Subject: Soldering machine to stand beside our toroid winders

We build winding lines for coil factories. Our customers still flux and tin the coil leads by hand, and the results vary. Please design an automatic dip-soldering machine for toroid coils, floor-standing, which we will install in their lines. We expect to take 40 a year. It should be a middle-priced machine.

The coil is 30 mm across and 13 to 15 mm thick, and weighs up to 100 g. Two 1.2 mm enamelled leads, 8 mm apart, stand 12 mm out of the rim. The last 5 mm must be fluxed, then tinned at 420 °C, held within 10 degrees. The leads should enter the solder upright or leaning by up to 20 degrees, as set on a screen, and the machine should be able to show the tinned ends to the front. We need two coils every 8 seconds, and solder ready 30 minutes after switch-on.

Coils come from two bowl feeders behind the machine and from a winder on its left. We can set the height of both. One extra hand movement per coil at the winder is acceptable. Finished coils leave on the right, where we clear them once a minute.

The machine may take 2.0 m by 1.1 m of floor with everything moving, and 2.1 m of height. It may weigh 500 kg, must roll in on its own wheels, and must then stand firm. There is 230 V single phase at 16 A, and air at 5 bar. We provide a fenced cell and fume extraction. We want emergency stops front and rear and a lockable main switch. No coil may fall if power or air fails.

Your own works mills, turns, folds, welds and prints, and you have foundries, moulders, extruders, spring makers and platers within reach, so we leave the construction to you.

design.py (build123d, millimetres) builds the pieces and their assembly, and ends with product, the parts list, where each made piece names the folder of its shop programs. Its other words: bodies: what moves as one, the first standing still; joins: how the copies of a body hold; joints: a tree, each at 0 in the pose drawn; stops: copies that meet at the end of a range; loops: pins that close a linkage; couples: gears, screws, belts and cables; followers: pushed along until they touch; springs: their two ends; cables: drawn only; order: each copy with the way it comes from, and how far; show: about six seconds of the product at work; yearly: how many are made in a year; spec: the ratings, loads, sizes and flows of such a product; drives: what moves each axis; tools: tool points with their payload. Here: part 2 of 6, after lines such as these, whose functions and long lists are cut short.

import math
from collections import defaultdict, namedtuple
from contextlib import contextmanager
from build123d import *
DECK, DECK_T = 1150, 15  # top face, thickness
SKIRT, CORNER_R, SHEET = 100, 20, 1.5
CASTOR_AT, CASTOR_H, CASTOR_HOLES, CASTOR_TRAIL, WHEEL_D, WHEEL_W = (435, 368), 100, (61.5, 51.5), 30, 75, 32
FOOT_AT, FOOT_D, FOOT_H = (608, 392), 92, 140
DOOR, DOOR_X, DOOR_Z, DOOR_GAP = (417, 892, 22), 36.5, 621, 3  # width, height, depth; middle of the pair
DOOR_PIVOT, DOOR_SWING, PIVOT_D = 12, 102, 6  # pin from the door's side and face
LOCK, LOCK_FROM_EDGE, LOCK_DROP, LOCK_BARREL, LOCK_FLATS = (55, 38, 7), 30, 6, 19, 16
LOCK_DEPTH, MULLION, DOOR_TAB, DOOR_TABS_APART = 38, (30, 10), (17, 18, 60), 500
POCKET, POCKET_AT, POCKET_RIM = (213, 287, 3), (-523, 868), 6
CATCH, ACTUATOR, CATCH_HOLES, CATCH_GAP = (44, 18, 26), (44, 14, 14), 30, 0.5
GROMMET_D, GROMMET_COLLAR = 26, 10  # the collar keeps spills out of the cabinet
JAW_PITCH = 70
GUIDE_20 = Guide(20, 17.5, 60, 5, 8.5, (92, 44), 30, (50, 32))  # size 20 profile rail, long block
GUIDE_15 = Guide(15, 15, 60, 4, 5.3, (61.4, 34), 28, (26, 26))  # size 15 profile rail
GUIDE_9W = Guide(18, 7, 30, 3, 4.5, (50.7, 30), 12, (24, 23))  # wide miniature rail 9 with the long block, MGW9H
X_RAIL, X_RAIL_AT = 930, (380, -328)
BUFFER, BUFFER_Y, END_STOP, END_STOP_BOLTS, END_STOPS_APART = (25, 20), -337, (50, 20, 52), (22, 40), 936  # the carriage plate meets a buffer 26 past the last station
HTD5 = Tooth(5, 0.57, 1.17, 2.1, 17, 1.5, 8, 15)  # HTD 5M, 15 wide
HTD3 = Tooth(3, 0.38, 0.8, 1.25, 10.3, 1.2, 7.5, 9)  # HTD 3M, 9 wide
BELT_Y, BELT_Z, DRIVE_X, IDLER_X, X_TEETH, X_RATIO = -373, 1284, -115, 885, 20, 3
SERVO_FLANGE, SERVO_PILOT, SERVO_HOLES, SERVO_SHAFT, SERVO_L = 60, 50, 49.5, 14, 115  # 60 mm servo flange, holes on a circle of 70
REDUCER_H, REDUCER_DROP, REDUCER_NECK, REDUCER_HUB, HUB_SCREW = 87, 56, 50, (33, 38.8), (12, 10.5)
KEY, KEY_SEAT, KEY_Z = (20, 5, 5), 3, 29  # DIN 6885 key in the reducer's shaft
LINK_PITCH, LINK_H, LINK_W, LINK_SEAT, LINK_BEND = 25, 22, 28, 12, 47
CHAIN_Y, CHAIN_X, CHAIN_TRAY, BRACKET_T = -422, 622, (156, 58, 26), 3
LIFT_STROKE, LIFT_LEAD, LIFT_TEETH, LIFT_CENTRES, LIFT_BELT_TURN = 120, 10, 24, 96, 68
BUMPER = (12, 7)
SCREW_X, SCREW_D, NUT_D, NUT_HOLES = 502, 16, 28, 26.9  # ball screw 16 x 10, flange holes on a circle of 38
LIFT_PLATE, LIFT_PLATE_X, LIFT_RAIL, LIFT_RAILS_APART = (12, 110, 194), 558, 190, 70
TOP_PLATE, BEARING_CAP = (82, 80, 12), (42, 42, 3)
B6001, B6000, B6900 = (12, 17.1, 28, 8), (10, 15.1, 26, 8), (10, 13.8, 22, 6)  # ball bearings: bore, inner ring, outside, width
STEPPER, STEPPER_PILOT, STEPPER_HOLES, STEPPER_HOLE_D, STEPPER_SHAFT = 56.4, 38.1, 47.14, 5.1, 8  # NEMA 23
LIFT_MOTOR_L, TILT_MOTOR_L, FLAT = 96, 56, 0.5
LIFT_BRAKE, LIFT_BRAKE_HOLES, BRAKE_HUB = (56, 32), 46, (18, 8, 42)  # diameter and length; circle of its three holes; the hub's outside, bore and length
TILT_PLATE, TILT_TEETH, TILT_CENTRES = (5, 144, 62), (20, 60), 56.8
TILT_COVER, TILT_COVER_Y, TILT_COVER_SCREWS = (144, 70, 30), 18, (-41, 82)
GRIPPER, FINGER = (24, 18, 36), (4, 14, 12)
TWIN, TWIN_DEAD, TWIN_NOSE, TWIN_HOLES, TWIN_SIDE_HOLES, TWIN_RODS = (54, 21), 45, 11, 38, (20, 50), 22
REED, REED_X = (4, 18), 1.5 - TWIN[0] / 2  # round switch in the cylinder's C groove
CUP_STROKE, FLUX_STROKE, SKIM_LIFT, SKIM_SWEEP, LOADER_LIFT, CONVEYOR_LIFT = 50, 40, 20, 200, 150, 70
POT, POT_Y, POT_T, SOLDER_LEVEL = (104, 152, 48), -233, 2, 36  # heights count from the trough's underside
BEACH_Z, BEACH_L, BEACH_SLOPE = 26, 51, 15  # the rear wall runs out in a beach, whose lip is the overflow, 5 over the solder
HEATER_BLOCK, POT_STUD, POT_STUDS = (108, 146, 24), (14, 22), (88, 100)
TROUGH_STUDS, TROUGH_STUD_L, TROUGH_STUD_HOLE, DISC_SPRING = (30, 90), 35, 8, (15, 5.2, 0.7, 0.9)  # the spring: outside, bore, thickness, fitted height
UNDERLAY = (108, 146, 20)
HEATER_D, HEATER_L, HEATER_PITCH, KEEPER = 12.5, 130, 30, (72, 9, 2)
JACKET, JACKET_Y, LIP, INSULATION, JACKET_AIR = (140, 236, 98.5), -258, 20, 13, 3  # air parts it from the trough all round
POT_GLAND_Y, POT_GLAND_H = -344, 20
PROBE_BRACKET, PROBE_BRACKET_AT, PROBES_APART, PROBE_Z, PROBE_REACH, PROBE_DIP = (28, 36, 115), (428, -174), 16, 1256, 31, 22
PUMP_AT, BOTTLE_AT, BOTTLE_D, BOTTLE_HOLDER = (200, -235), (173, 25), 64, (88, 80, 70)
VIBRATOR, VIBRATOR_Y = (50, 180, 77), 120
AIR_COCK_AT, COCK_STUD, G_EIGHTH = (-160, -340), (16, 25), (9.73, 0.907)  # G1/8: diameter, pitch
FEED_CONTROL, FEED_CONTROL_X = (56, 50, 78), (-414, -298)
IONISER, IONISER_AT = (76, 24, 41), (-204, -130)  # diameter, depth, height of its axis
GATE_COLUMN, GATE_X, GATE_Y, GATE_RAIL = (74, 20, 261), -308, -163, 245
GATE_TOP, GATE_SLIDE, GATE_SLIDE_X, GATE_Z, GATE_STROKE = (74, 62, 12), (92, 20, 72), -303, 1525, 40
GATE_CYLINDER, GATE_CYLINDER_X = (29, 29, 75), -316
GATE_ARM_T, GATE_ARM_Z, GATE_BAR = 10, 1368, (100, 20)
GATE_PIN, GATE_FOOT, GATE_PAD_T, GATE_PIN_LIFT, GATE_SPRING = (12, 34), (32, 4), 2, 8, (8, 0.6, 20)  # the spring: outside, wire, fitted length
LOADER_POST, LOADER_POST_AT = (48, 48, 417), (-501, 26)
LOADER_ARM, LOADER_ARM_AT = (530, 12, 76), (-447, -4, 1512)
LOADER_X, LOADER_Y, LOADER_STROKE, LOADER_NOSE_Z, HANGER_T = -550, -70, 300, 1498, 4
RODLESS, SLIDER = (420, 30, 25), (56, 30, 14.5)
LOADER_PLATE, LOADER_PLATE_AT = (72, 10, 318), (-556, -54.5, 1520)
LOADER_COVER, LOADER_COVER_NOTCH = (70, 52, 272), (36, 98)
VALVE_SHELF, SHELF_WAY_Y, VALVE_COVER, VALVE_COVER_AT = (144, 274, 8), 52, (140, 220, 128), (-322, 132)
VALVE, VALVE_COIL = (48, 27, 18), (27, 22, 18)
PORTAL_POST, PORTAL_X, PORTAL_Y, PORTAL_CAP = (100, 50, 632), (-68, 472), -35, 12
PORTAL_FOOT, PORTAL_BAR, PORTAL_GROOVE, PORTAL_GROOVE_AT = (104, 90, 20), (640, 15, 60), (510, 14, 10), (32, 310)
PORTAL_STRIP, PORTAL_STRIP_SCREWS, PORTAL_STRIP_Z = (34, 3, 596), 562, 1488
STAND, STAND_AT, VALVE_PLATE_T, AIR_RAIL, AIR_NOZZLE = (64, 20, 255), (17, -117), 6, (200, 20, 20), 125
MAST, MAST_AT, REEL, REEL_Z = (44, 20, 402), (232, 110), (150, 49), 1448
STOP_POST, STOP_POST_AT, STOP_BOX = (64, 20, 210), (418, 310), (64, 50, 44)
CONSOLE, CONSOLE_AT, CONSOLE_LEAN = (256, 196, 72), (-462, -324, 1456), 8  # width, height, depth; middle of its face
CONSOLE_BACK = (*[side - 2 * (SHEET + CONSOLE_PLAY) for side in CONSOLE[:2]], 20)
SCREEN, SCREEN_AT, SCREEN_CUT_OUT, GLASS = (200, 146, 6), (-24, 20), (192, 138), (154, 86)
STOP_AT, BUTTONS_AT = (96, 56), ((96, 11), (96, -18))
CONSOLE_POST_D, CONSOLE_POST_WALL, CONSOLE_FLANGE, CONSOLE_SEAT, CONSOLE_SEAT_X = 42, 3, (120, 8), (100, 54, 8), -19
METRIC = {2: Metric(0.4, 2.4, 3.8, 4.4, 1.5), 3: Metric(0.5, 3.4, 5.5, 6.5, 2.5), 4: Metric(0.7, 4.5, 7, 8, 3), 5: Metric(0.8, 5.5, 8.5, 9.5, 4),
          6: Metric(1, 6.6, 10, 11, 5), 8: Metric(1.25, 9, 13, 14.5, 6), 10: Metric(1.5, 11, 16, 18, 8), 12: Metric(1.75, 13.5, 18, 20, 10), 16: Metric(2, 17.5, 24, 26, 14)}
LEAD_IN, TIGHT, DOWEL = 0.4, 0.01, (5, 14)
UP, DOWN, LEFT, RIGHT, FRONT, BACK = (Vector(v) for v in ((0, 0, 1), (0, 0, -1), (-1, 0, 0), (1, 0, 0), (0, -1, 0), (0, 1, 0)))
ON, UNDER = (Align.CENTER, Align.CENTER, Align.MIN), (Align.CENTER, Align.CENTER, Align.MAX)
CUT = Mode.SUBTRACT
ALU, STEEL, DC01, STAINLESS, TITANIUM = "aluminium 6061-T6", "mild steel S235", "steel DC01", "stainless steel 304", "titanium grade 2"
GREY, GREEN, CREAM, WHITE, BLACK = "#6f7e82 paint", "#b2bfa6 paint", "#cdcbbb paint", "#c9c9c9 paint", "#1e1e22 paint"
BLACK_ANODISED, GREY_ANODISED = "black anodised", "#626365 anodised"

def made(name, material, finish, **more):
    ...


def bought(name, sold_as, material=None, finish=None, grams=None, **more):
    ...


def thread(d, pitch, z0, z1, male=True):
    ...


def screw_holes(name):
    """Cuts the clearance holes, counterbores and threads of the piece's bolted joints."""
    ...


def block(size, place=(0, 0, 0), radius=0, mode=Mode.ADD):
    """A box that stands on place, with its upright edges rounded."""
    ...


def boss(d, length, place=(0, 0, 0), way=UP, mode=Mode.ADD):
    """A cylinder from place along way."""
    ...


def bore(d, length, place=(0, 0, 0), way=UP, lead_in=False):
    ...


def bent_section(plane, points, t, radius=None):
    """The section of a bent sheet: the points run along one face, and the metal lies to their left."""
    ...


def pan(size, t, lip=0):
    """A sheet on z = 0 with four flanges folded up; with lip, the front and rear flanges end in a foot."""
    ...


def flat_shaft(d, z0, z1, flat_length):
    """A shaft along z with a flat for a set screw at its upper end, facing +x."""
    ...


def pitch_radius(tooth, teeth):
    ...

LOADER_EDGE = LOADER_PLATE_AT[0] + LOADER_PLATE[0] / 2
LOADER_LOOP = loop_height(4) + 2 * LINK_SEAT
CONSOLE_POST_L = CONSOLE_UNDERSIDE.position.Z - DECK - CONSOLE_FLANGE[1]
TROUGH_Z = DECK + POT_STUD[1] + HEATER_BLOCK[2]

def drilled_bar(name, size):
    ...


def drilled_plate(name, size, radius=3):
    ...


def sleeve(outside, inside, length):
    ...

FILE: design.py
@made("Gate arm", ALU, "aluminium")
def make_gate_arm():
    (x, bar), top, stem, reach = (GATE_BAR[0] / 2, GATE_BAR[1]), GATE_Z - GATE_ARM_Z + 22, 13, 54
    with BuildPart() as arm:
        with BuildSketch(Plane.XZ) as outline:
            Polygon((-x, 0), (x, 0), (x, bar), (stem, bar), (stem, top), (-reach, top), (-reach, top - 44), (-stem, top - 44), (-stem, bar), (-x, bar), align=None)
            fillet(outline.vertices(), 5)
        extrude(amount=GATE_ARM_T / 2, both=True)
        for side in (-1, 1):
            bore(PIVOT_D, bar, (side * JAW_PITCH / 2, 0, 0))  # H7 guide of a shoulder screw
        screw_holes("Gate arm")
    return arm.part


@made("Gate pin", ALU, "aluminium")
def make_gate_pin():
    """Its foot is wider than a coil, so it always lands on a crown. The origin is the spring's seat."""
    top = GATE_SPRING[2] - GATE_PIN_LIFT
    with BuildPart() as pin:
        boss(*GATE_PIN, (0, 0, top), DOWN)
        boss(*GATE_FOOT, (0, 0, top - GATE_PIN[1]))
        bore(GATE_SPRING[0] + 0.5, top)
        screw_holes("Gate pin")
    return pin.part


@made("Gate pad", "silicone", "#d9776a rubber")
def make_gate_pad():
    with BuildPart() as pad:
        Cylinder(GATE_FOOT[0] / 2, GATE_PAD_T, align=UNDER)
    return pad.part


@made("Gate spring", "spring steel", "bright steel")
def make_gate_spring():  # presses with 5 to 7 N
    outside, wire_d, length = GATE_SPRING
    return sleeve(outside, outside - 2 * wire_d, length)


# ---------------------------------------------------------------- Loader

@made("Loader post", ALU, "aluminium")
def make_loader_post():
    return drilled_bar("Loader post", LOADER_POST)


@made("Loader arm", ALU, GREY_ANODISED)
def make_loader_arm():
    x, h = LOADER_ARM[0] / 2, LOADER_ARM[2]
    with BuildPart() as arm:
        with BuildSketch(Plane.XZ) as outline:
            Polygon((-x, h), (-x, h / 2), (50 - x, 0), (x - 60, 0), (x, 20), (x, h), align=None)
            fillet(outline.vertices(), 6)
        extrude(amount=LOADER_ARM[1] / 2, both=True)
        screw_holes("Loader arm")
    return arm.part


@made("Loader plate", ALU, "aluminium")
def make_loader_plate():
    return drilled_bar("Loader plate", LOADER_PLATE)


@made("Loader cover", DC01, CREAM)
def make_loader_cover():
    w, d, h = LOADER_COVER
    with BuildPart() as cover:
        extrude(bent_section(Plane.XY, [(0, 0), (0, -d), (w, -d), (w, 16 - d)], SHEET), amount=h, dir=UP)
        block((2 * LOADER_COVER_NOTCH[0], 3 * d, LOADER_COVER_NOTCH[1]), mode=CUT)
        screw_holes("Loader cover")
    return cover.part


@made("Loader hanger", STAINLESS, "stainless steel")
def make_loader_hanger():
    """Carries the loader's gripper and the moving end of its upright chain."""
    x = LOADER_EDGE + LOADER_LOOP - LOADER_X
    with BuildPart() as hanger:
        extrude(bent_section(Plane.XZ.offset(12), [(x, 100), (x, 0), (-TWIN[0] / 2, 0)], HANGER_T), amount=36, dir=BACK)
        screw_holes("Loader hanger")
    return hanger.part


@made("Loader bracket", STAINLESS, "stainless steel")
def make_loader_bracket():
    with BuildPart() as bracket:
        extrude(bent_section(Plane.YZ, [(0, 38), (0, 0), (58, 0)], BRACKET_T), amount=10, both=True)
        screw_holes("Loader bracket")
    return bracket.part


@made("Valve shelf", ALU, GREY_ANODISED)
def make_valve_shelf():
    with BuildPart() as shelf:
        block(VALVE_SHELF, radius=4)
        block((100, 30, VALVE_SHELF[2]), (0, SHELF_WAY_Y - LOADER_ARM_AT[1] + (LOADER_ARM[1] - VALVE_SHELF[1]) / 2, 0), radius=12, mode=CUT)  # way for tubes and leads
        screw_holes("Valve shelf")
    return shelf.part


@made("Valve cover", DC01, WHITE)
def make_valve_cover():
    with BuildPart() as cover:
        pan(VALVE_COVER, 1, LIP)
        screw_holes("Valve cover")
    return cover.part


# ---------------------------------------------------------------- Portal, stands and screen

@made("Portal foot", ALU, BLACK_ANODISED)
def make_portal_foot():
    return drilled_plate("Portal foot", PORTAL_FOOT, 5)


@made("Right portal post", ALU, "aluminium")
def make_right_portal_post():
    return drilled_bar("Right portal post", PORTAL_POST)


@made("Left portal post", ALU, CREAM)
def make_left_portal_post():
    with BuildPart() as post:
        Box(*PORTAL_POST[:2], PORTAL_POST[2] - PORTAL_CAP, align=ON)
        with BuildSketch(Plane.XZ.offset(PORTAL_POST[1] / 2)):
            with Locations((-PORTAL_GROOVE_AT[0], PORTAL_GROOVE_AT[1]), PORTAL_GROOVE_AT):
                SlotOverall(*PORTAL_GROOVE[:2], rotation=90)
        extrude(amount=-PORTAL_GROOVE[2], mode=CUT)
        screw_holes("Left portal post")
    return post.part


@made("Portal cap", ALU, BLACK_ANODISED)
def make_portal_cap():
    return drilled_plate("Portal cap", (*PORTAL_POST[:2], PORTAL_CAP), 2)


@made("Portal strip", STAINLESS, "stainless steel")
def make_portal_strip():
    with BuildPart() as strip:
        with BuildSketch(Plane.XZ):
            SlotOverall(PORTAL_STRIP[2], PORTAL_STRIP[0], rotation=90)
        extrude(amount=PORTAL_STRIP[1])
        screw_holes("Portal strip")
    return strip.part


@made("Portal bar", ALU, GREY_ANODISED)
def make_portal_bar():
    """The origin is the middle of its top edge; an arch is cut beside each post."""
    x, h = PORTAL_BAR[0] / 2, PORTAL_BAR[2]
    inner = x - PORTAL_POST[0]
    half = [(x, 0), (x, -h - 20), (inner, -h - 20), (inner - 14, 24 - h), (inner - 66, 24 - h), (inner - 96, -h)]
    with BuildPart() as bar:
        with BuildSketch(Plane.XZ) as outline:
            Polygon(*[(-u, v) for u, v in half], *half[::-1], align=None)
            fillet(outline.vertices().filter_by(lambda v: abs(v.X) < inner - 1), 28)
        extrude(amount=PORTAL_BAR[1], dir=BACK)
        screw_holes("Portal bar")
    return bar.part


@made("Valve stand", ALU, "aluminium")
def make_valve_stand():
    return drilled_bar("Valve stand", STAND)


@made("Valve plate", ALU, "aluminium")
def make_valve_plate():
    """The origin is the top of the stand's rear face."""
    with BuildPart() as plate:
        with BuildSketch(Plane.XZ) as outline:
            Polygon((-150, 0), (-32, 0), (-32, -110), (92, -110), (92, 84), (-150, 84), align=None)
            fillet(outline.vertices(), 14)
        extrude(amount=VALVE_PLATE_T, dir=BACK)
        screw_holes("Valve plate")
    return plate.part


@made("Wire mast", ALU, CREAM)
def make_wire_mast():
    return drilled_bar("Wire mast", MAST)


@made("Stop post", ALU, BLACK_ANODISED)
def make_stop_post():
    return drilled_bar("Stop post", STOP_POST)


@made("Console flange", STAINLESS, "stainless steel")
def make_console_flange():
    with BuildPart() as flange:
        Cylinder(CONSOLE_FLANGE[0] / 2, CONSOLE_FLANGE[1], align=ON)
        Hole(GROMMET_D / 2 + 3)
        screw_holes("Console flange")
    return flange.part


@made("Console post", STAINLESS, "stainless steel")
def make_console_post():
    with BuildPart() as post:
        Cylinder(CONSOLE_POST_D / 2, CONSOLE_POST_L + 10, align=ON)
        Hole(CONSOLE_POST_D / 2 - CONSOLE_POST_WALL)
        split(bisect_by=Plane(Location((0, 0, CONSOLE_POST_L), (-CONSOLE_LEAN, 0, 0))), keep=Keep.BOTTOM)
    return post.part


@made("Console seat", STAINLESS, "stainless steel")
def make_console_seat():
    with BuildPart() as seat:
        block(CONSOLE_SEAT, radius=8)
        Hole(GROMMET_D / 2)
        screw_holes("Console seat")
    return seat.part


@made("Console housing", DC01, "#dedad0 paint")
def make_console_housing():
    """Its face lies on z = 0 and is seen from below, so x runs to the operator's left."""
    with BuildPart() as housing:
        pan(CONSOLE, SHEET)
        with BuildSketch():
            with Locations((-SCREEN_AT[0], SCREEN_AT[1])):
                RectangleRounded(*SCREEN_CUT_OUT, 2)
            with Locations((-STOP_AT[0], STOP_AT[1])):
                Circle(11.15)  # 22 mm control hole, IEC 60947-5-1
            with Locations(*[(-x, y) for x, y in BUTTONS_AT]):
                Circle(6.1)
        extrude(amount=SHEET, mode=CUT)
        bore(GROMMET_D, SHEET, (-CONSOLE_SEAT_X, -CONSOLE[1] / 2, CONSOLE[2] / 2), BACK)
        screw_holes("Console housing")
    return housing.part


@made("Console back", DC01, "#dedad0 paint")
def make_console_back():
    """Screwed to the sides and the bottom, it closes the housing into a stiff box."""
    with BuildPart() as back:
        pan(CONSOLE_BACK, SHEET)
        screw_holes("Console back")
    return back.part


# ---------------------------------------------------------------- Standard parts

def make_screw(standard, d, length):
    m = METRIC[d]
    with BuildPart() as screw:
        Cylinder(d / 2, length, align=UNDER)
        chamfer(screw.edges().sort_by(Axis.Z)[0], min(0.12 * d, 0.6))
        head, height, key = {"ISO4762": (m.head, d, m.key), "ISO7380": (1.9 * d, 0.55 * d, 0.62 * d), "ISO4026": (d, 0, d / 2)}[standard]
        if height:
            Cylinder(head / 2, height, align=ON)
            chamfer(screw.edges().sort_by(Axis.Z)[-1], 0.1 * d if standard == "ISO4762" else 0.42 * d)
        with BuildSketch(Plane.XY.offset(height)):
            RegularPolygon(key / 2, 6, major_radius=False)
        extrude(amount=-0.5 * (height or d), mode=CUT)
    return screw.part


def hexagon(flats, height, z=0):
    with BuildSketch(Plane.XY.offset(z)) as outline:
        RegularPolygon(flats / 2, 6, major_radius=False)
    extrude(outline.sketch, amount=height)


def nut(d, flats, height):
    with BuildPart() as part:
        hexagon(flats, height)
        Hole(d / 2)
    return part.part


@bought("Foot nut", "ISO4032 M16")
def make_foot_nut():
    return nut(16, 24, 14.8)


@bought("Earth nut", "ISO4032 M5")
def make_earth_nut():
    return nut(5, 8, 4.7)


@bought("Plate nut", "ISO10511 M3")
def make_plate_nut():
    return nut(3, 5.5, 4)


@bought("Motor nut", "ISO10511 M4")
def make_motor_nut():
    return nut(4, 7, 5)


@bought("Trough nut", "hex nut M5, titanium grade 2", TITANIUM, "titanium", 0.7, threads=thread(5, 0.8, 0, 4.7, male=False))
def make_trough_nut():
    return nut(5, 8, 4.7)


@bought("Probe nut", "ISO4032 M6")
def make_probe_nut():
    return nut(6, 10, 5.2)


@bought("Dowel", "ISO2338 5x14")
def make_dowel():
    with BuildPart() as pin:
        boss(*DOWEL)
        chamfer(pin.edges().filter_by(GeomType.CIRCLE), 0.5)
    return pin.part


@bought("Disc spring", "disc spring 15 x 5.2 x 0.7, free height 1.1, Inconel 718, 600 C", "nickel", "nickel", 0.9)
def make_disc_spring():
    outside, inside, t, h = DISC_SPRING
    with BuildPart() as disc:
        with BuildSketch(Plane.XZ):
            Polygon((outside / 2, 0), (outside / 2, t), (inside / 2, h), (inside / 2, h - t), align=None)
        revolve(axis=Axis.Z)
    return disc.part


@bought("Clinch nut", "CLINCH M3")
def make_clinch_nut():
    with BuildPart() as part:
        boss(6.3, 1.5)
        boss(4.2, 0.9, way=DOWN)
        Hole(1.5)
    return part.part


def weld_stud(length):
    with BuildPart() as stud:
        boss(6.5, 1)
        boss(5, length)
        chamfer(stud.edges().sort_by(Axis.Z)[-1], 0.5)
    return stud.part


@bought("Earth stud", "weld stud M5 x 10, ISO 13918 PT, steel 4.8, copper plated", "steel", "copper", 1.6, threads=thread(5, 0.8, 2, 10))
def make_earth_stud():
    return weld_stud(10)


@bought("Trough stud", "weld stud M5 x 35, titanium grade 2", TITANIUM, "titanium", 2.6, threads=thread(5, 0.8, 2, TROUGH_STUD_L))
def make_trough_stud():
    return weld_stud(TROUGH_STUD_L)


@bought("Key", "parallel key DIN6885 A 5 x 5 x 20, steel C45", "steel", "bright steel", 3.7)
def make_key():
    with BuildPart() as key:
        with BuildSketch():
            SlotOverall(*KEY[:2])
        extrude(amount=KEY[2])
    return key.part


@bought("Cover spacer", "aluminium spacer 3.4 x 6 x 30", "aluminium", "aluminium", 1.6)
def make_cover_spacer():
    return sleeve(6, 3.4, TILT_COVER[2])


def shoulder_screw(d, length, thread_size, head, key):
    """ISO 7379; the shoulder stands on z = 0."""
    with BuildPart() as screw:
        boss(*thread_size, way=DOWN)
        boss(d, length)
        boss(*head, (0, 0, length))
        with BuildSketch(Plane.XY.offset(length + head[1])):
            RegularPolygon(key / 2, 6, major_radius=False)
        extrude(amount=-0.8 * key, mode=CUT)
    return screw.part


@bought("Toothed washer", "toothed lock washer DIN 6798 A 5.3, A2", "stainless steel", "stainless steel", 0.25)
def make_toothed_washer():
    return sleeve(10, 5.3, 0.6)


@bought("Axle washer", "hardened washer 4.3 x 13 x 2", "steel", "blackened steel", 2)
def make_axle_washer():
    return sleeve(13, 4.3, 2)


@bought("Idler washer", "hardened washer 8.4 x 24 x 3", "steel", "blackened steel", 9)
def make_idler_washer():
    return sleeve(24, 8.4, 3)


@bought("Gate screw", "shoulder screw ISO 7379 6 x 40, M5", "steel", "blackened steel", 13, threads=thread(5, 0.8, 0, -9.5))
def make_gate_screw():  # the shoulder is f9
    return shoulder_screw(PIVOT_D - 0.03, GATE_SPRING[2] + GATE_BAR[1], (5, 9.5), (10, 4.5), 3)


@bought("Skimmer pin", "low-head shoulder screw 6 x 2.5, M4, A2", "stainless steel", "stainless steel", 2.8, threads=thread(4, 0.7, 0, -6))
def make_skimmer_pin():
    return shoulder_screw(PIVOT_D, 2.5, (4, 6), (10, 3), 2.5)


@bought("Inner ring 6001", "BEARING 6001")
def make_inner_ring_6001():
    return sleeve(B6001[1], B6001[0], B6001[3])


@bought("Outer ring 6001", "BEARING 6001")
def make_outer_ring_6001():
    return sleeve(B6001[2], B6001[1] + 0.1, B6001[3])


@bought("Inner ring 6000", "BEARING 6000")
def make_inner_ring_6000():
    return sleeve(B6000[1], B6000[0], B6000[3])


@bought("Outer ring 6000", "BEARING 6000")
def make_outer_ring_6000():
    return sleeve(B6000[2], B6000[1] + 0.1, B6000[3])


@bought("Inner ring 6900", "BEARING 6900")
def make_inner_ring_6900():
    return sleeve(B6900[1], B6900[0], B6900[3])


@bought("Outer ring 6900", "BEARING 6900")
def make_outer_ring_6900():
    return sleeve(B6900[2], B6900[1] + 0.1, B6900[3])


# ---------------------------------------------------------------- Bought cabinet fittings

@bought("Levelling foot", "levelling foot M16 x 100, steel base 92, 800 kg", "zinc steel", "chrome", 520, threads=thread(16, 2, 40, FOOT_H))
def make_levelling_foot():
    r = FOOT_D / 2
    with BuildPart() as foot:
        with BuildSketch(Plane.XZ):
            Polygon((0, 0), (r, 0), (r, 6), (r - 6, 11), (14, 22), (8, 22), (8, FOOT_H), (0, FOOT_H), align=None)
        revolve(axis=Axis.Z)
        hexagon(24, 14, 22)
    return foot.part


CASTOR = "heavy swivel castor with brake, 75 x 32 PU, plate 77 x 67, 150 kg"


@bought("Castor top", CASTOR, "zinc steel", "zinc steel", 160)
def make_castor_top():
    with BuildPart() as top:
        block((77, 67, 3), (0, 0, -3), radius=6)
        boss(48, 5, (0, 0, -3), DOWN)
        boss(10, 17, way=DOWN)
        boss(16, 3, (0, 0, -16.2), DOWN)
        screw_holes("Castor top")
    return top.part


@bought("Castor fork", CASTOR, "zinc steel", "zinc steel", 320)
def make_castor_fork():
    axle, gap = WHEEL_D / 2 - CASTOR_H, WHEEL_W + 6
    with BuildPart() as fork:
        with BuildSketch(Plane.XZ) as cheek:
            Polygon((25, -13), (-24, -13), (-28, -25), (-60, -25), (-60, -34), (-CASTOR_TRAIL - 11, axle - 11), (-CASTOR_TRAIL + 9, axle - 11), (25, -24), align=None)
            fillet(cheek.vertices().group_by(Axis.Y)[0], 8)
        extrude(amount=gap / 2 + 3, both=True)
        block((120, gap, CASTOR_H), (0, 0, -16 - CASTOR_H), mode=CUT)
        boss(52, 4.8, (0, 0, -13))
        bore(10.2, 20, way=DOWN)
        boss(8, gap + 16, (-CASTOR_TRAIL, -gap / 2 - 8, axle), BACK)
        for way in (FRONT, BACK):
            boss(14, 5, Vector(-CASTOR_TRAIL, 0, axle) + way * (gap / 2 + 3), way)
        extrude(bent_section(Plane.XZ, [(-52, -25), (-68, -25), (-92, -32)], 3), amount=gap / 2 + 3, both=True)  # brake pedal
    return fork.part


@bought("Castor wheel", CASTOR, "PA6", "#8d8468 plastic", 130)
def make_castor_wheel():
    with BuildPart() as wheel:
        Cylinder(WHEEL_D / 2, WHEEL_W)
        fillet(wheel.edges().filter_by(GeomType.CIRCLE), 6)
        for way in (UP, DOWN):
            bore(52, 4, way * (WHEEL_W / 2), -way)
        Cylinder(9, WHEEL_W + 5.6)
        Hole(4.1)
    return wheel.part


@bought("Door pin", "shoulder screw ISO 7379 6 x 12, M5", "steel", "blackened steel", 6, threads=thread(5, 0.8, 0, -9.5))
def make_door_pin():
    return shoulder_screw(PIVOT_D, 12, (5, 9.5), (10, 4.5), 3)


@bought("Door washer", "nylon thrust washer 6.2 x 12 x 3", "PA6", "white plastic", 0.3)
def make_door_washer():
    return sleeve(12, PIVOT_D + 0.2, DOOR_GAP)


@bought("Door spacer", "nylon spacer 6.2 x 12 x 7.5", "PA6", "white plastic", 0.7)
def make_door_spacer():
    return sleeve(12, PIVOT_D + 0.2, 7.5)


@bought("Door catch", "magnetic door catch with coded safety switch 24 V", "PA6", "black plastic", 40)
def make_door_catch():
    return drilled_plate("Door catch", CATCH, 1)


@bought("Door actuator", "coded actuator with holding magnet, two brass M3 inserts", "PA6", "black plastic", 20)
def make_door_actuator():
    return drilled_plate("Door actuator", ACTUATOR, 1)


CAM_LOCK = "panel cam lock 19 x 38, bezel 55 x 38, cam 46"


@bought("Lock body", CAM_LOCK, "zinc", "chrome", 95, threads=thread(LOCK_BARREL, 1, 0, -16))
def make_lock_body():
    with BuildPart() as lock:
        with BuildSketch():
            Circle(LOCK_BARREL / 2)
            Rectangle(LOCK_FLATS, 2 * LOCK_BARREL, mode=Mode.INTERSECT)
        extrude(amount=-LOCK_DEPTH)
        block(LOCK, radius=3)
        block((LOCK[0] - 10, LOCK[1] - 10, 3), (0, 0, LOCK[2] - 3), radius=2, mode=CUT)
        Hole(6.1)
    return lock.part


@bought("Lock cam", CAM_LOCK, "zinc steel", "blackened steel", 58)
def make_lock_cam():
    with BuildPart() as cam:
        boss(12, LOCK_DEPTH + 9, (0, 0, 8), DOWN)
        block((2, 9, 3), (0, 0, 5), mode=CUT)
        block((54, 16, 3), (-19, 0, -LOCK_DEPTH - 3.2), radius=5)
    return cam.part


@bought("Lock nut", CAM_LOCK, "zinc steel", "zinc steel", 8, threads=thread(LOCK_BARREL, 1, 0, 4, male=False))
def make_lock_nut():
    return nut(LOCK_BARREL, 24, 4)


@bought("Pocket frame", "self-adhesive document pocket A4", "PVC", "#1f3a8c plastic", 30)
def make_pocket_frame():
    with BuildPart() as frame:
        block(POCKET, radius=2)
        block((POCKET[0] - 2 * POCKET_RIM, POCKET[1] - 2 * POCKET_RIM, POCKET[2]), mode=CUT)
    return frame.part


@bought("Pocket window", "self-adhesive document pocket A4", "PVC", "#a7b4bc plastic", 70)
def make_pocket_window():
    with BuildPart() as window:
        Box(POCKET[0] - 2 * POCKET_RIM, POCKET[1] - 2 * POCKET_RIM, 2, align=ON)
    return window.part


@bought("Grommet", "silicone cable bush with raised collar for a 26 mm hole, bore 22", "silicone", "black rubber", 8)
def make_grommet():
    """A collar on one side of the deck, and a bead that springs out on the other."""
    with BuildPart() as bush:
        boss(GROMMET_D + 0.6, DECK_T, way=DOWN)
        boss(GROMMET_D + 6, GROMMET_COLLAR)
        boss(GROMMET_D + 1.6, 2, (0, 0, -DECK_T), DOWN)
        Hole(GROMMET_D / 2 - 2)
    return bush.part


@bought("Pot gland", "stainless cable gland M25 x 1.5, long thread, glass-fibre packing, 500 C", "stainless steel", "stainless steel", 110, threads=thread(25, 1.5, 0, -22))
def make_pot_gland():  # the packing closes the bore round the leads
    with BuildPart() as gland:
        boss(25, 22, way=DOWN)
        hexagon(29, 5)
        boss(27, POT_GLAND_H)
        fillet(gland.edges().sort_by(Axis.Z)[-1], 3)
        Hole(9)
    return gland.part


@bought("Pot gland nut", "hex lock nut M25 x 1.5", "brass", "nickel", 10, threads=thread(25, 1.5, 0, 4, male=False))
def make_pot_gland_nut():
    return nut(25, 30, 4)


@bought("Gland", "cable gland M20 x 1.5, clamps 6 to 12", "PA6", "black plastic", 10, threads=thread(20, 1.5, 0, -9))
def make_gland():
    with BuildPart() as gland:
        boss(20, 9, way=DOWN)
        hexagon(24, 5)
        boss(23, 22)
        fillet(gland.edges().sort_by(Axis.Z)[-1], 4)
        Hole(4.5)
    return gland.part


@bought("Gland nut", "hex lock nut M20 x 1.5", "PA6", "black plastic", 2, threads=thread(20, 1.5, 0, 5, male=False))
def make_gland_nut():
    return nut(20, 26, 5)


# ---------------------------------------------------------------- Guides and drives

def rail_section(guide, length, play=0, mode=Mode.ADD):
    w, h = guide.width / 2 + play, guide.height
    half = [(w, 0), (w, 0.45 * h), (w - 0.13 * h, 0.58 * h), (w - 0.13 * h, 0.68 * h), (w, 0.8 * h), (w, h + play)]
    with BuildSketch(Plane.YZ) as section:
        Polygon(*half, *[(-y, z) for y, z in half[::-1]], align=None)
    extrude(section.sketch, amount=length / 2, both=True, mode=mode)


def guide_rail(name, guide, length):
    with BuildPart() as rail:
        rail_section(guide, length)
        screw_holes(name)
    return rail.part


def guide_block(name, guide):
    (length, width), gap = guide.block, guide.height / 4
    with BuildPart() as carriage:
        block((0.7 * length, width, guide.top - gap), (0, 0, gap))
        block((length, width - 1, guide.top - gap - 1), (0, 0, gap))  # end caps and wipers
        rail_section(guide, length, 0.05, CUT)
        screw_holes(name)
    return carriage.part


X_GUIDE, LIFT_GUIDE = "profile rail and carriage 20, long, 930 long, 21.2 kN", "profile rail and carriage 15, standard, 190 long, 11.4 kN"
GATE_GUIDE = "profile rail and carriage miniature 9 wide, long, blackened, 245 long, 3.4 kN"


@bought("X rail", X_GUIDE, "bearing steel", "ground steel", 1900)
def make_x_rail():
    return guide_rail("X rail", GUIDE_20, X_RAIL)


@bought("X block", X_GUIDE, "bearing steel", "ground steel", 390)
def make_x_block():
    return guide_block("X block", GUIDE_20)


@bought("Lift rail", LIFT_GUIDE, "bearing steel", "ground steel", 275)
def make_lift_rail():
    return guide_rail("Lift rail", GUIDE_15, LIFT_RAIL)


@bought("Lift block", LIFT_GUIDE, "bearing steel", "ground steel", 180)
def make_lift_block():
    return guide_block("Lift block", GUIDE_15)


@bought("Gate rail", GATE_GUIDE, "bearing steel", "blackened steel", 220)
def make_gate_rail():
    return guide_rail("Gate rail", GUIDE_9W, GATE_RAIL)


@bought("Gate block", GATE_GUIDE, "bearing steel", "ground steel", 57)
def make_gate_block():
    return guide_block("Gate block", GUIDE_9W)


def motor_case(name, side, length, pilot, holes, shaft, seams):
    """A square motor behind its flange on z = 0; seams are the joints of its end caps and encoder."""
    with BuildPart() as case:
        Box(side, side, length, align=UNDER)
        chamfer(case.edges().filter_by(Axis.Z), 2)
        with BuildSketch(Plane.XY.offset(-5)):
            with GridLocations(holes + 10, holes + 10, 2, 2):
                RectangleRounded(20, 20, 4)
        extrude(amount=-length, mode=CUT)
        for z in seams:
            with BuildSketch(Plane.XY.offset(-z)):
                Rectangle(side, side)
                Rectangle(side - 1, side - 1, mode=CUT)
            extrude(amount=0.6, mode=CUT)
        boss(pilot - 0.04, 2)
        block((16, 6, 12), (0, -side / 2 - 3, 2 - length), radius=1)  # keyed socket
        bore(shaft + 0.1, 40, (0, 0, 2), DOWN)
        screw_holes(name)
    return case.part


def motor_shaft(d):
    with BuildPart() as shaft:
        flat_shaft(d, -37.9, 30, 22)
    return shaft.part


SERVO = "AC servo motor 400 W, 230 V 2.8 A, 1.27 N m, 60 mm flange, 17 bit encoder"
REDUCER = "right-angle planetary reducer 60 mm, 3:1, 18 N m"
LIFT_STEPPER = "closed-loop stepper motor NEMA 23, 2 N m, 4 A, with encoder"
TILT_STEPPER = "stepper motor NEMA 23, 56 x 56, D shaft 8 x 30, 1.2 N m, 2.8 A"
BALL_SCREW = "ball screw and nut 16 x 10, thread 194 long, 10.8 kN"
SCREW_BRAKE = "enclosed power-off brake 24 V 8 W, 1 N m, 56 x 32, hub with set screw, bore 8"


@bought("X servo", SERVO, "aluminium", BLACK, 1320)
def make_x_servo():
    return motor_case("X servo", SERVO_FLANGE, SERVO_L, SERVO_PILOT, SERVO_HOLES, SERVO_SHAFT, (14, 86))


@bought("X servo shaft", SERVO, "steel", "ground steel", 80)
def make_x_servo_shaft():
    return motor_shaft(SERVO_SHAFT)


@bought("Reducer", REDUCER, "aluminium", "#8f9288 paint", 1330)
def make_reducer():
    with BuildPart() as case:
        block((SERVO_FLANGE, SERVO_FLANGE, REDUCER_H), (0, 0, -REDUCER_H), radius=3)
        block((SERVO_FLANGE, REDUCER_NECK, SERVO_FLANGE), (0, REDUCER_NECK / 2, -REDUCER_DROP - SERVO_FLANGE / 2))
        boss(SERVO_PILOT - 0.04, 3)
        bore(SERVO_SHAFT + 0.1, 75, (0, 0, 3), DOWN)
        bore(SERVO_PILOT, 3, (0, REDUCER_NECK, -REDUCER_DROP), FRONT)
        bore(REDUCER_HUB[0] + 0.1, REDUCER_NECK - 7.1, (0, REDUCER_NECK, -REDUCER_DROP), FRONT)
        bore(8, SERVO_FLANGE / 2, (0, REDUCER_NECK - HUB_SCREW[0], HUB_SCREW[1] - REDUCER_DROP), RIGHT)  # for the key of the clamping screw
        boss(24, 2, (0, -SERVO_FLANGE / 2, -REDUCER_DROP + 8), FRONT)  # bearing cover
        screw_holes("Reducer")
    return case.part


@bought("Reducer output", REDUCER, "steel", "ground steel", 135)
def make_reducer_output():
    with BuildPart() as shaft:
        flat_shaft(SERVO_SHAFT, -71.9, 41, 30)
        with BuildSketch(Plane((KEY_SEAT - SERVO_SHAFT / 2, 0, KEY_Z), UP, LEFT)):
            SlotOverall(*KEY[:2])
        extrude(amount=KEY[2], mode=CUT)
    return shaft.part


@bought("Reducer input", REDUCER, "steel", "ground steel", 125)
def make_reducer_input():
    """A slit hub that clamps the motor's shaft."""
    with BuildPart() as hub:
        boss(*REDUCER_HUB)
        bore(SERVO_SHAFT, 27, lead_in=True)
        block((REDUCER_HUB[0] / 2, 1.5, 27), (REDUCER_HUB[0] / 4, 0, 0), mode=CUT)
        screw_holes("Reducer input")
    return hub.part


@bought("Lift motor", LIFT_STEPPER, "steel", BLACK, 1200)
def make_lift_motor():
    return motor_case("Lift motor", STEPPER, LIFT_MOTOR_L, STEPPER_PILOT, STEPPER_HOLES, STEPPER_SHAFT, (12, 76))


@bought("Lift motor shaft", LIFT_STEPPER, "steel", "ground steel", 26)
def make_lift_motor_shaft():
    return motor_shaft(STEPPER_SHAFT)


@bought("Tilt motor", TILT_STEPPER, "steel", BLACK, 670)
def make_tilt_motor():
    return motor_case("Tilt motor", STEPPER, TILT_MOTOR_L, STEPPER_PILOT, STEPPER_HOLES, STEPPER_SHAFT, (12, 41))


@bought("Tilt motor shaft", TILT_STEPPER, "steel", "ground steel", 26)
def make_tilt_motor_shaft():
    return motor_shaft(STEPPER_SHAFT)


@bought("Ball screw", BALL_SCREW, "bearing steel", "bright steel", 338, threads=thread(SCREW_D, LIFT_LEAD, 0, LIFT_PLATE[2]) + thread(12, 1, -26, -16))
def make_ball_screw():
    with BuildPart() as screw:
        boss(SCREW_D, LIFT_PLATE[2])
        boss(B6000[0] + TIGHT, B6000[3], (0, 0, LIFT_PLATE[2]))
        flat_shaft(BRAKE_HUB[1], LIFT_PLATE[2] + B6000[3], LIFT_PLATE[2] + TOP_PLATE[2] + BRAKE_HUB[2], 12)  # for the brake
        boss(B6001[0], 26, way=DOWN)
        flat_shaft(10, -47, -26, 21)
    return screw.part


@bought("Ball nut", BALL_SCREW, "bearing steel", "grey steel", 241, threads=thread(SCREW_D, LIFT_LEAD, -47, 10, male=False))
def make_ball_nut():
    with BuildPart() as part:
        with BuildSketch():
            Circle(24)
            Rectangle(40, 48, mode=Mode.INTERSECT)
        extrude(amount=10)
        boss(NUT_D - 0.04, 47, way=DOWN)
        Hole(SCREW_D / 2)
        screw_holes("Ball nut")
    return part.part


@bought("Lift brake", SCREW_BRAKE, "steel", BLACK, 380)
def make_lift_brake():
    with BuildPart() as case:
        boss(*LIFT_BRAKE)
        Hole(BRAKE_HUB[0] / 2 + 0.05)
        screw_holes("Lift brake")
    return case.part


@bought("Brake hub", SCREW_BRAKE, "steel", "bright steel", 65)
def make_brake_hub():  # stands out on top, with its set screw
    with BuildPart() as hub:
        boss(BRAKE_HUB[0], BRAKE_HUB[2])
        Hole(BRAKE_HUB[1] / 2)
        screw_holes("Brake hub")
    return hub.part


@bought("Bearing nut", "bearing lock nut M12 x 1", "steel", "blackened steel", 10, threads=thread(12, 1, 0, 8, male=False))
def make_bearing_nut():
    with BuildPart() as part:
        boss(16.5, 4)
        hexagon(17, 4, 4)
        Hole(6)
    return part.part

def pulley(name, tooth, teeth, d, hub=0):
    """A flanged timing pulley about the belt's middle plane, with its hub toward +z."""
    r, half = pitch_radius(tooth, teeth) - tooth.land, tooth.face / 2
    with BuildPart() as wheel:
        with BuildSketch():
            Circle(r)
            with PolarLocations(r, teeth):
                Rectangle(2 * tooth.depth, 0.6 * tooth.pitch, mode=CUT)  # flat-bottomed grooves
        extrude(amount=half, both=True)
        for way in (UP, DOWN):
            boss(round(2 * r + 5), tooth.flange, way * half, way)
        if hub:
            boss(hub, tooth.hub, (0, 0, half + tooth.flange))
        Hole(d / 2)
        screw_holes(name)
    return wheel.part


@bought("Buffer", "rubber buffer 25 x 20, stud M6", "rubber", "black rubber", 22, threads=thread(6, 1, 0, -10))
def make_buffer():
    with BuildPart() as buffer:
        boss(6, 10, way=DOWN)
        boss(*BUFFER)
    return buffer.part


@bought("Bumper", "self-adhesive polyurethane bumper 12 x 7", "rubber", "black rubber", 1)
def make_bumper():
    with BuildPart() as bumper:
        boss(*BUMPER)
        fillet(bumper.edges().sort_by(Axis.Z)[-1], 1)
    return bumper.part


@bought("X pulley", "timing pulley HTD 5M, 20 teeth, 15 mm belt, bore 14 with keyway", "aluminium", "aluminium", 36)
def make_x_pulley():
    with BuildPart() as wheel:
        add(pulley("X pulley", HTD5, X_TEETH, SERVO_SHAFT, 25))
        Box(SERVO_SHAFT / 2 + 2.3, KEY[1], 40, align=(Align.MAX, Align.CENTER, Align.CENTER), mode=CUT)  # DIN 6885
    return wheel.part


@bought("X idler", "idler pulley HTD 5M, 20 teeth, 15 mm belt, for two 6900 bearings", "aluminium", "aluminium", 18)
def make_x_idler():
    with BuildPart() as idler:
        add(pulley("X idler", HTD5, X_TEETH, B6900[2] - 3))
        for way in (UP, DOWN):
            bore(B6900[2] - TIGHT, B6900[3], way * 10, -way)
    return idler.part


@bought("Screw pulley", "timing pulley HTD 3M, 24 teeth, 9 mm belt, bore 10", "aluminium", "aluminium", 14)
def make_screw_pulley():
    return pulley("Screw pulley", HTD3, LIFT_TEETH, 10, 20)


@bought("Lift motor pulley", "timing pulley HTD 3M, 24 teeth, 9 mm belt, bore 8, hub 18", "aluminium", "aluminium", 14)
def make_lift_motor_pulley():
    return pulley("Lift motor pulley", HTD3, LIFT_TEETH, STEPPER_SHAFT, 18)


@bought("Tilt motor pulley", "timing pulley HTD 3M, 20 teeth, 9 mm belt, bore 8", "aluminium", "aluminium", 10)
def make_tilt_motor_pulley():
    return pulley("Tilt motor pulley", HTD3, TILT_TEETH[0], STEPPER_SHAFT, 18)


@bought("Tilt pulley", "timing pulley HTD 3M, 60 teeth, 9 mm belt, bore 12", "aluminium", "aluminium", 85)
def make_tilt_pulley():
    return pulley("Tilt pulley", HTD3, TILT_TEETH[1], B6001[0], 24)


def belt(tooth, teeth, centres):
    """A belt round pulleys at x = 0 and x = centres; its teeth are left off."""
    r1, r2 = (pitch_radius(tooth, n) for n in teeth)
    sin = (r1 - r2) / centres
    cos = math.sqrt(1 - sin * sin)
    with BuildPart() as loop:
        with BuildSketch():
            for out, mode in ((tooth.back, Mode.ADD), (-tooth.land, CUT)):
                a, b = r1 + out, r2 + out
                with BuildLine():
                    first = ThreePointArc((a * sin, a * cos), (-a, 0), (a * sin, -a * cos))
                    second = ThreePointArc((centres + b * sin, -b * cos), (centres + b, 0), (centres + b * sin, b * cos))
                    Line(first @ 1, second @ 0)
                    Line(second @ 1, first @ 0)
                make_face(mode=mode)
        extrude(amount=tooth.belt / 2, both=True)
    return loop.part


@bought("X belt", "timing belt HTD 5M, 15 wide, 2100 long", "rubber", "black rubber", 108, flexible=True)
def make_x_belt():
    return belt(HTD5, (X_TEETH, X_TEETH), IDLER_X - DRIVE_X)


@bought("Lift belt", "timing belt HTD 3M, 9 wide, 264 long", "rubber", "black rubber", 5, flexible=True)
def make_lift_belt():
    return belt(HTD3, (LIFT_TEETH, LIFT_TEETH), LIFT_CENTRES)


@bought("Tilt belt", "timing belt HTD 3M, 9 wide, 240 long", "rubber", "black rubber", 5, flexible=True)
def make_tilt_belt():
    return belt(HTD3, TILT_TEETH, TILT_CENTRES)


def chain_link(name, end):
    """Outer cheeks with eyes at x = 0, inner cheeks with pins one pitch on; the chain bends toward +z."""
    middle, y = LINK_PITCH / 2, LINK_W / 2
    with BuildPart() as link:
        for way in (FRONT, BACK):
            boss(LINK_H, 2, way * (y - 2), way)
            boss(LINK_H, 2, way * (y - 4.1) + RIGHT * LINK_PITCH, way)
            boss(6, 4, way * (y - 4) + RIGHT * LINK_PITCH, way)
            block((middle, 2, 12), way * (y - 1) + Vector(middle / 2, 0, -6))
            block((middle, 2, 12), way * (y - 3.1) + Vector(1.5 * middle, 0, -6))
            block((2.2, 4.1, LINK_H), way * (y - 2.05) + Vector(middle, 0, -LINK_H / 2))
        bore(6.1, LINK_W, (0, -y, 0), BACK)
        for z in (-LINK_H / 2,) if end else (-LINK_H / 2, LINK_H / 2 - 2):
            block((2.2, LINK_W, 2), (middle, 0, z))
            block((12, LINK_W - 8.6, 2), (middle, 0, z))
        if end:
            block((14, LINK_W - 8.6, 3), (middle, 0, -LINK_SEAT))
        screw_holes(name)
    return link.part


@bought("Chain link", "drag chain 18 x 19, pitch 25", "PA6", "black plastic", 6)
def make_chain_link():
    return chain_link("Chain link", end=False)


@bought("Chain end", "drag chain 18 x 19, pitch 25", "PA6", "black plastic", 6)
def make_chain_end():
    return chain_link("Chain end", end=True)


# ---------------------------------------------------------------- Air

def twin_body(name, stroke):
    """The rear face lies on z = 0; the ports face +x and the switch groove -x."""
    length = stroke + TWIN_DEAD
    with BuildPart() as body:
        block((*TWIN, length), radius=2)
        for x in (-TWIN_RODS / 2, TWIN_RODS / 2):
            bore(8.1, length - 5, (x, 0, 5))
        bore(REED[0], length, (REED_X, 0, 0))
        screw_holes(name)
    return body.part


def twin_rods(name, stroke):
    """The origin is the face of the plate that joins the rods."""
    with BuildPart() as rods:
        block((TWIN[0] - 2, TWIN[1] - 1, 8), (0, 0, -8), radius=2)
        block((8, TWIN[1], 4), (0, 0, -4), mode=CUT)
        for x in (-TWIN_RODS / 2, TWIN_RODS / 2):
            boss(8, stroke + TWIN_DEAD + TWIN_NOSE - 13, (x, 0, -8), DOWN)
        screw_holes(name)
    return rods.part


TWIN_ROD = "twin-rod air cylinder 16 x {}, cushioned, FKM seals, 200 N at 5 bar".format


@bought("Cup cylinder", TWIN_ROD(CUP_STROKE), "aluminium", BLACK_ANODISED, 260)
def make_cup_cylinder():
    return twin_body("Cup cylinder", CUP_STROKE)


@bought("Cup rods", TWIN_ROD(CUP_STROKE), "steel", "chrome", 100)
def make_cup_rods():
    return twin_rods("Cup rods", CUP_STROKE)


@bought("Flux cylinder", TWIN_ROD(FLUX_STROKE), "aluminium", BLACK_ANODISED, 235)
def make_flux_cylinder():
    return twin_body("Flux cylinder", FLUX_STROKE)


@bought("Flux rods", TWIN_ROD(FLUX_STROKE), "steel", "chrome", 92)
def make_flux_rods():
    return twin_rods("Flux rods", FLUX_STROKE)


@bought("Skim cylinder", TWIN_ROD(SKIM_LIFT), "aluminium", "aluminium", 180)
def make_skim_cylinder():
    return twin_body("Skim cylinder", SKIM_LIFT)


@bought("Skim rods", TWIN_ROD(SKIM_LIFT), "steel", "chrome", 76)
def make_skim_rods():
    return twin_rods("Skim rods", SKIM_LIFT)


@bought("Long cylinder", TWIN_ROD(LOADER_LIFT), "aluminium", "aluminium", 520)
def make_long_cylinder():
    return twin_body("Long cylinder", LOADER_LIFT)


@bought("Long rods", TWIN_ROD(LOADER_LIFT), "steel", "chrome", 180)
def make_long_rods():
    return twin_rods("Long rods", LOADER_LIFT)


@bought("Sweep cylinder", TWIN_ROD(SKIM_SWEEP), "aluminium", "aluminium", 650)
def make_sweep_cylinder():
    return twin_body("Sweep cylinder", SKIM_SWEEP)


@bought("Sweep rods", TWIN_ROD(SKIM_SWEEP), "steel", "chrome", 220)
def make_sweep_rods():
    return twin_rods("Sweep rods", SKIM_SWEEP)


@bought("Conveyor cylinder", TWIN_ROD(CONVEYOR_LIFT), "aluminium", "aluminium", 310)
def make_conveyor_cylinder():
    return twin_body("Conveyor cylinder", CONVEYOR_LIFT)


@bought("Conveyor rods", TWIN_ROD(CONVEYOR_LIFT), "steel", "chrome", 116)
def make_conveyor_rods():
    return twin_rods("Conveyor rods", CONVEYOR_LIFT)


COMPACT = "compact air cylinder 16 x 40, outside thread M5, two reed switches, 100 N at 5 bar"
RODLESS_UNIT = "guided rodless air cylinder 20 x 300, two reed switches, 157 N at 5 bar"
AIR_GRIPPER = "parallel gripper air cylinder, bore 12, stroke 6, 30 N a finger, normally closed: 8 N a finger without air"  # its valve shuts it when at rest


@bought("Gate cylinder", COMPACT, "aluminium", BLACK_ANODISED, 120)
def make_gate_cylinder():
    with BuildPart() as body:
        block(GATE_CYLINDER, radius=3)
        bore(8.1, GATE_CYLINDER[2] - 10)
        screw_holes("Gate cylinder")
    return body.part


@bought("Gate rod", COMPACT, "stainless steel", "chrome", 34, threads=thread(5, 0.8, -16, -25))
def make_gate_rod():
    with BuildPart() as rod:
        boss(8, GATE_CYLINDER[2] + 6, (0, 0, -16))
        boss(5, 9, (0, 0, -16), DOWN)
    return rod.part


@bought("Rodless cylinder", RODLESS_UNIT, "aluminium", "aluminium", 700)
def make_rodless_cylinder():
    run = LOADER_STROKE + SLIDER[0]
    with BuildPart() as body:
        Box(*RODLESS, align=ON)
        chamfer(body.edges().filter_by(Axis.X), 1.5)
        block((run, 6.1, RODLESS[2]), (0, 0, 12), mode=CUT)
        bore(18.1, run, (-run / 2, 0, 12), RIGHT)
        screw_holes("Rodless cylinder")
    return body.part


@bought("Rodless slider", RODLESS_UNIT, "aluminium", "aluminium", 110)
def make_rodless_slider():
    with BuildPart() as slider:
        block((*SLIDER[:2], SLIDER[2] - 0.1), (0, 0, RODLESS[2] + 0.1))
        block((SLIDER[0], 6, 15), (0, 0, 12))
        boss(18, SLIDER[0], (-SLIDER[0] / 2, 0, 12), RIGHT)
        screw_holes("Rodless slider")
    return slider.part


@bought("Gripper", AIR_GRIPPER, "aluminium", "aluminium", 55)
def make_gripper():
    with BuildPart() as body:
        block(GRIPPER, (0, 0, -GRIPPER[2]), radius=1.5)
        block((28, GRIPPER[1], 7), (0, 0, -GRIPPER[2]))
        block((21.1, 10.1, 3.1), (0, 0, 1.95 - GRIPPER[2]), mode=CUT)
        block((21.1, 6.1, 2), (0, 0, -GRIPPER[2]), mode=CUT)
        screw_holes("Gripper")
    return body.part


@bought("Finger", AIR_GRIPPER, "stainless steel", "ground steel", 6)
def make_finger():
    with BuildPart() as finger:
        block((*FINGER[:2], FINGER[2] - 0.1), (0, 0, -FINGER[2]))
        block((FINGER[0], 6, 3), (0, 0, -1))
        block((FINGER[0], 10, 3), (0, 0, 2))
        screw_holes("Finger")
    return finger.part


def push_in_elbow(stud):
    with BuildPart() as elbow:
        boss(5, stud, way=DOWN)
        hexagon(8, 3)
        block((9, 9, 9), (0, 0, 3), radius=2)
        boss(8, 14, (0, 0, 7.5), RIGHT)
        bore(4, 15, (-1, 0, 7.5), RIGHT)
        bore(1.5, stud + 7.5, (0, 0, -stud))
    return elbow.part


@bought("Elbow", "push-in elbow with throttle and captive gasket M5, 4 mm tube", "PBT-GF30", "#3f62c9 plastic", 5, threads=thread(5, 0.8, 0, -3.5))
def make_elbow():
    return push_in_elbow(3.5)


@bought("Flux elbow", "PP tube elbow M5 x 10 with PTFE-coated sealing thread, 4 mm tube", "PP", "white plastic", 1.5, threads=thread(5, 0.8, 0, -10))
def make_flux_elbow():
    return push_in_elbow(10)


@bought("Reed switch", "cylinder reed switch 4 mm, 24 V", "PA6", "black plastic", 2)
def make_reed_switch():
    with BuildPart() as switch:
        Cylinder(REED[0] / 2, REED[1])
        screw_holes("Reed switch")
    return switch.part


SOLENOID = "5/2 solenoid valve 24 V 2.5 W with push-in fittings"


@bought("Valve", SOLENOID, "aluminium", "aluminium", 70)
def make_valve():
    with BuildPart() as valve:
        block(VALVE, radius=1.5)
        for x, way in ((-8, BACK), (8, BACK), (0, FRONT)):
            boss(9, 4, Vector(x, 0, 9) + way * (VALVE[1] / 2), way)
            bore(4, 4, Vector(x, 0, 9) + way * (VALVE[1] / 2), way)
        screw_holes("Valve")
    return valve.part


@bought("Valve coil", SOLENOID, "PA6", "black plastic", 45)
def make_valve_coil():
    with BuildPart() as coil:
        block(VALVE_COIL, ((VALVE[0] + VALVE_COIL[0]) / 2, 0, 0), radius=2)
    return coil.part


@bought("Air rail", "air distributor rail 20 x 20 x 200, six outlets", "aluminium", "aluminium", 170)
def make_air_rail():
    with BuildPart() as rail:
        Box(*AIR_RAIL, align=ON)
        chamfer(rail.edges().filter_by(Axis.X), 1)
        screw_holes("Air rail")
    return rail.part


@bought("Air nozzle", "blow pipe 10 x 125 with throttle and side jet, M12", "stainless steel", "stainless steel", 88, threads=thread(12, 1.75, 0, -12))
def make_air_nozzle():
    """A steady draught, set at its throttle, dries the flux on the way to the pot."""
    with BuildPart() as pipe:
        boss(12, 12, way=DOWN)
        hexagon(14, 5)
        boss(10, AIR_NOZZLE)
        hexagon(14, 18, AIR_NOZZLE - 18)
        bore(4, AIR_NOZZLE + 7, (0, 0, -12))
        bore(1.5, 10, (0, 0, AIR_NOZZLE - 9), LEFT.rotate(Axis.Z, 40))  # aimed at the process line
    return pipe.part


AIR_SERVICE = "filter regulator G1/4 with gauge and 24 V dump valve"


@bought("Air unit", AIR_SERVICE, "aluminium", CREAM, 480)
def make_air_unit():
    """The origin lies on the face of its wall bracket."""
    with BuildPart() as unit:
        block((4, 44, 130), (2, 0, -100))
        block((100, 40, 40), (50, 0, -20), radius=3)
        boss(34, 60, (34, 0, -20), DOWN)
        boss(48, 16, (74, -18, 16), FRONT)
        screw_holes("Air unit")
    return unit.part


@bought("Air unit knob", AIR_SERVICE, "PA6", "black plastic", 40)
def make_air_unit_knob():
    with BuildPart() as knob:
        boss(30, 44)
        boss(22, 62)
        chamfer(knob.edges().sort_by(Axis.Z)[-1], 3)
    return knob.part


@bought("Air cock", "brass shut-off cock on a standpipe, bulkhead M16 x 1.5, inlet G1/8, push-in outlet 6", "brass", "brass", 150,
        threads=thread(COCK_STUD[0], 1.5, 0, -COCK_STUD[1]) + thread(*G_EIGHTH, -COCK_STUD[1], 8 - COCK_STUD[1], male=False))
def make_air_cock():
    with BuildPart() as cock:
        boss(*COCK_STUD, way=DOWN)
        hexagon(20, 6)
        boss(9, 84)
        hexagon(20, 24, 52)
        boss(11, 32, (-16, 0, 64), RIGHT)
        block((26, 5, 4), (0, 0, 82))
        bore(G_EIGHTH[0], 8, (0, 0, -COCK_STUD[1]))
        bore(5, COCK_STUD[1] + 64, (0, 0, -COCK_STUD[1]))
        bore(6, 19, (-3, 0, 64), RIGHT)
    return cock.part


@bought("Cock nut", "hex lock nut M16 x 1.5", "brass", "brass", 9, threads=thread(COCK_STUD[0], 1.5, 0, 5, male=False))
def make_cock_nut():
    return nut(COCK_STUD[0], 22, 5)


@bought("Inlet fitting", "straight push-in fitting G1/8 with captive seal, 8 mm tube", "brass", "nickel", 14, threads=thread(*G_EIGHTH, 0, -5.5))
def make_inlet_fitting():
    with BuildPart() as fitting:
        boss(G_EIGHTH[0], 5.5, way=DOWN)
        hexagon(14, 8)
        boss(13.5, 21)
        bore(8, 17, (0, 0, 4))
        Hole(2.5)
    return fitting.part


# ---------------------------------------------------------------- Bought process units

@bought("Heater", "cartridge heater 12.5 x 130, 230 V 500 W", "stainless steel", "stainless steel", 85)
def make_heater():
    with BuildPart() as heater:
        Cylinder(HEATER_D / 2 - 0.02, HEATER_L, align=ON)
    return heater.part


def angle_probe(drop):
    """A sheath of 3 that leaves its fitting along +z and turns down, toward +x, into the bath."""
    with BuildPart() as probe:
        with BuildLine() as path:
            FilletPolyline((0, 0, 0), (0, 0, PROBE_REACH), (drop, 0, PROBE_REACH), radius=6)
        with BuildSketch():
            Circle(1.5)
        sweep(path=path.line)
        hexagon(10, 5)
        boss(6, 12, way=DOWN)
        boss(4.5, 18, way=DOWN)
    return probe.part


@bought("Pot probe", "angled immersion thermocouple type K, titanium sheath 3, M6, 600 C", TITANIUM, "titanium", 6, threads=thread(6, 1, 0, -12))
def make_pot_probe():
    return angle_probe(PROBE_Z - TROUGH_Z - SOLDER_LEVEL + PROBE_DIP)


@bought("Level probe", "angled contact level probe for solder, ceramic-insulated titanium pin 3, M6, 600 C", TITANIUM, "titanium", 5, threads=thread(6, 1, 0, -12))
def make_level_probe():  # wire is fed until the solder touches its tip
    return angle_probe(PROBE_Z - TROUGH_Z - SOLDER_LEVEL)


@bought("Pot cutout", "screw-in thermal cut-out 520 C, M6", "stainless steel", "stainless steel", 6, threads=thread(6, 1, 0, -8))
def make_pot_cutout():
    with BuildPart() as cutout:
        boss(6, 8, way=DOWN)
        hexagon(9, 5)
        boss(5, 14)
    return cutout.part


@bought("Pot insulation", "ceramic fibre board hood, 13 thick, 1000 C", "ceramic fibre", "white", 240)
def make_pot_insulation():  # both sides, the front and a roof over the heaters' leads
    x, y, h = JACKET[0] - 4, JACKET[1] - 4, JACKET[2] - SHEET
    with BuildPart() as boards:
        Box(x, y, h, align=ON)
        chamfer(boards.edges().group_by(Axis.Z)[-1], 2)
        block((x - 2 * INSULATION, y, h - INSULATION), (0, INSULATION, 0), mode=CUT)
        block((x - 2 * INSULATION, y, h), (0, POT_Y - POT[1] / 2 - 1 - JACKET_Y + y / 2, 0), mode=CUT)
    return boards.part


@bought("Rear insulation", "ceramic fibre board, 13 thick, 1000 C, die-cut", "ceramic fibre", "white", 30)
def make_rear_insulation():
    return drilled_bar("Rear insulation", (HEATER_BLOCK[0], INSULATION, TROUGH_Z - DECK + BEACH_Z - 2))


@bought("Pot stud", "steatite spacer 5.5 x 14 x 22, 1000 C", "ceramic", "white", 8)
def make_pot_stud():
    return sleeve(POT_STUD[0], METRIC[5].clear, POT_STUD[1])


@bought("Pot underlay", "ceramic fibre board, 20 thick, 1000 C, die-cut", "ceramic fibre", "white", 85)
def make_pot_underlay():
    with BuildPart() as board:
        Box(*UNDERLAY, align=ON)
        with GridLocations(*POT_STUDS, 2, 2):
            Hole(POT_STUD[0] / 2 + 0.5)
        with GridLocations(*TROUGH_STUDS, 2, 2):
            Hole(DISC_SPRING[0] / 2 + 0.5)
    return board.part


@bought("Flux pump", "two-channel peristaltic pump 24 V 6 W, 60 and 100 ml/min", "PP", "dark grey plastic", 260)
def make_flux_pump():
    with BuildPart() as pump:
        block((60, 70, 4), radius=4)
        block((40, 30, 62), (0, -20, 0), radius=5)
        boss(36, 60, (0, -10, 40), BACK)
        with Locations((0, -20, 62)):
            with GridLocations(20, 14, 2, 2):
                Cylinder(3.5, 10, align=ON)
        screw_holes("Flux pump")
    return pump.part


@bought("Flux bottle", "flux bottle 0.6 l with two-port cap", "HDPE", "#c9c3b8 plastic", 90)
def make_flux_bottle():
    r = BOTTLE_D / 2
    with BuildPart() as bottle:
        with BuildSketch(Plane.XZ):
            Polygon((0, 0), (r, 0), (r, 195), (18, 210), (18, 228), (10, 228), (10, 208), (r - 2, 193), (r - 2, 2), (0, 2), align=None)
        revolve(axis=Axis.Z)
        boss(22, 2, (0, 0, 226))
        for x in (-4, 4):
            bore(4.4, 2, (x, 0, 226))
    return bottle.part


@bought("Level switch", "optical level switch 24 V, polysulfone, M8 with seal", "PP", "black plastic", 5, threads=thread(8, 1.25, 0, -10))
def make_level_switch():
    with BuildPart() as switch:
        boss(8, 10, way=DOWN)
        boss(5, 13, way=DOWN)
        hexagon(12, 6)
        boss(8, 14)
    return switch.part


@bought("Vibrator", "linear vibratory feeder drive 230 V 20 W", "steel", BLACK, 3200)
def make_vibrator():
    w, length, h = VIBRATOR
    with BuildPart() as drive:
        block((w, length + 40, 12))
        block((w - 10, 90, 42), (0, 0, 12), radius=4)
        block((w - 10, length - 10, 12), (0, 0, h - 12))
        with BuildSketch(Plane.YZ):
            for y in (-80, 62):  # leaf springs
                Polygon((y, 12), (y + 4, 12), (y + 18, h - 12), (y + 14, h - 12), align=None)
        extrude(amount=w / 2 - 7, both=True)
        screw_holes("Vibrator")
    return drive.part


@bought("Feed controller", "vibratory feeder controller 230 V 1 A", "ABS", "black plastic", 260)
def make_feed_controller():
    with BuildPart() as box:
        block(FEED_CONTROL, radius=4)
        boss(16, 8, (0, -FEED_CONTROL[1] / 2, 22), FRONT)
        screw_holes("Feed controller")
    return box.part


@bought("Ioniser", "round ionising fan 76 on a foot, 24 V 3 W", "ABS", "#3a3d42 plastic", 95)
def make_ioniser():
    """Blows dust off the coils as they wait at the gate."""
    d, depth, height = IONISER
    with BuildPart() as fan:
        block((d + 24, depth, 4), radius=3)
        boss(d, depth, (0, -depth / 2, height), BACK)
        bore(d - 12, depth, (0, -depth / 2, height), BACK)
        boss(28, depth - 4, (0, depth / 2, height), FRONT)
        block((d - 8, 3, 5), (0, depth / 2 - 1.5, height - 2.5))
        with Locations(Plane((0, 0, height), z_dir=FRONT)):
            with PolarLocations(21, 7):
                Box(18, 16, 1.5, rotation=(35, 0, 0))
        screw_holes("Ioniser")
    return fan.part
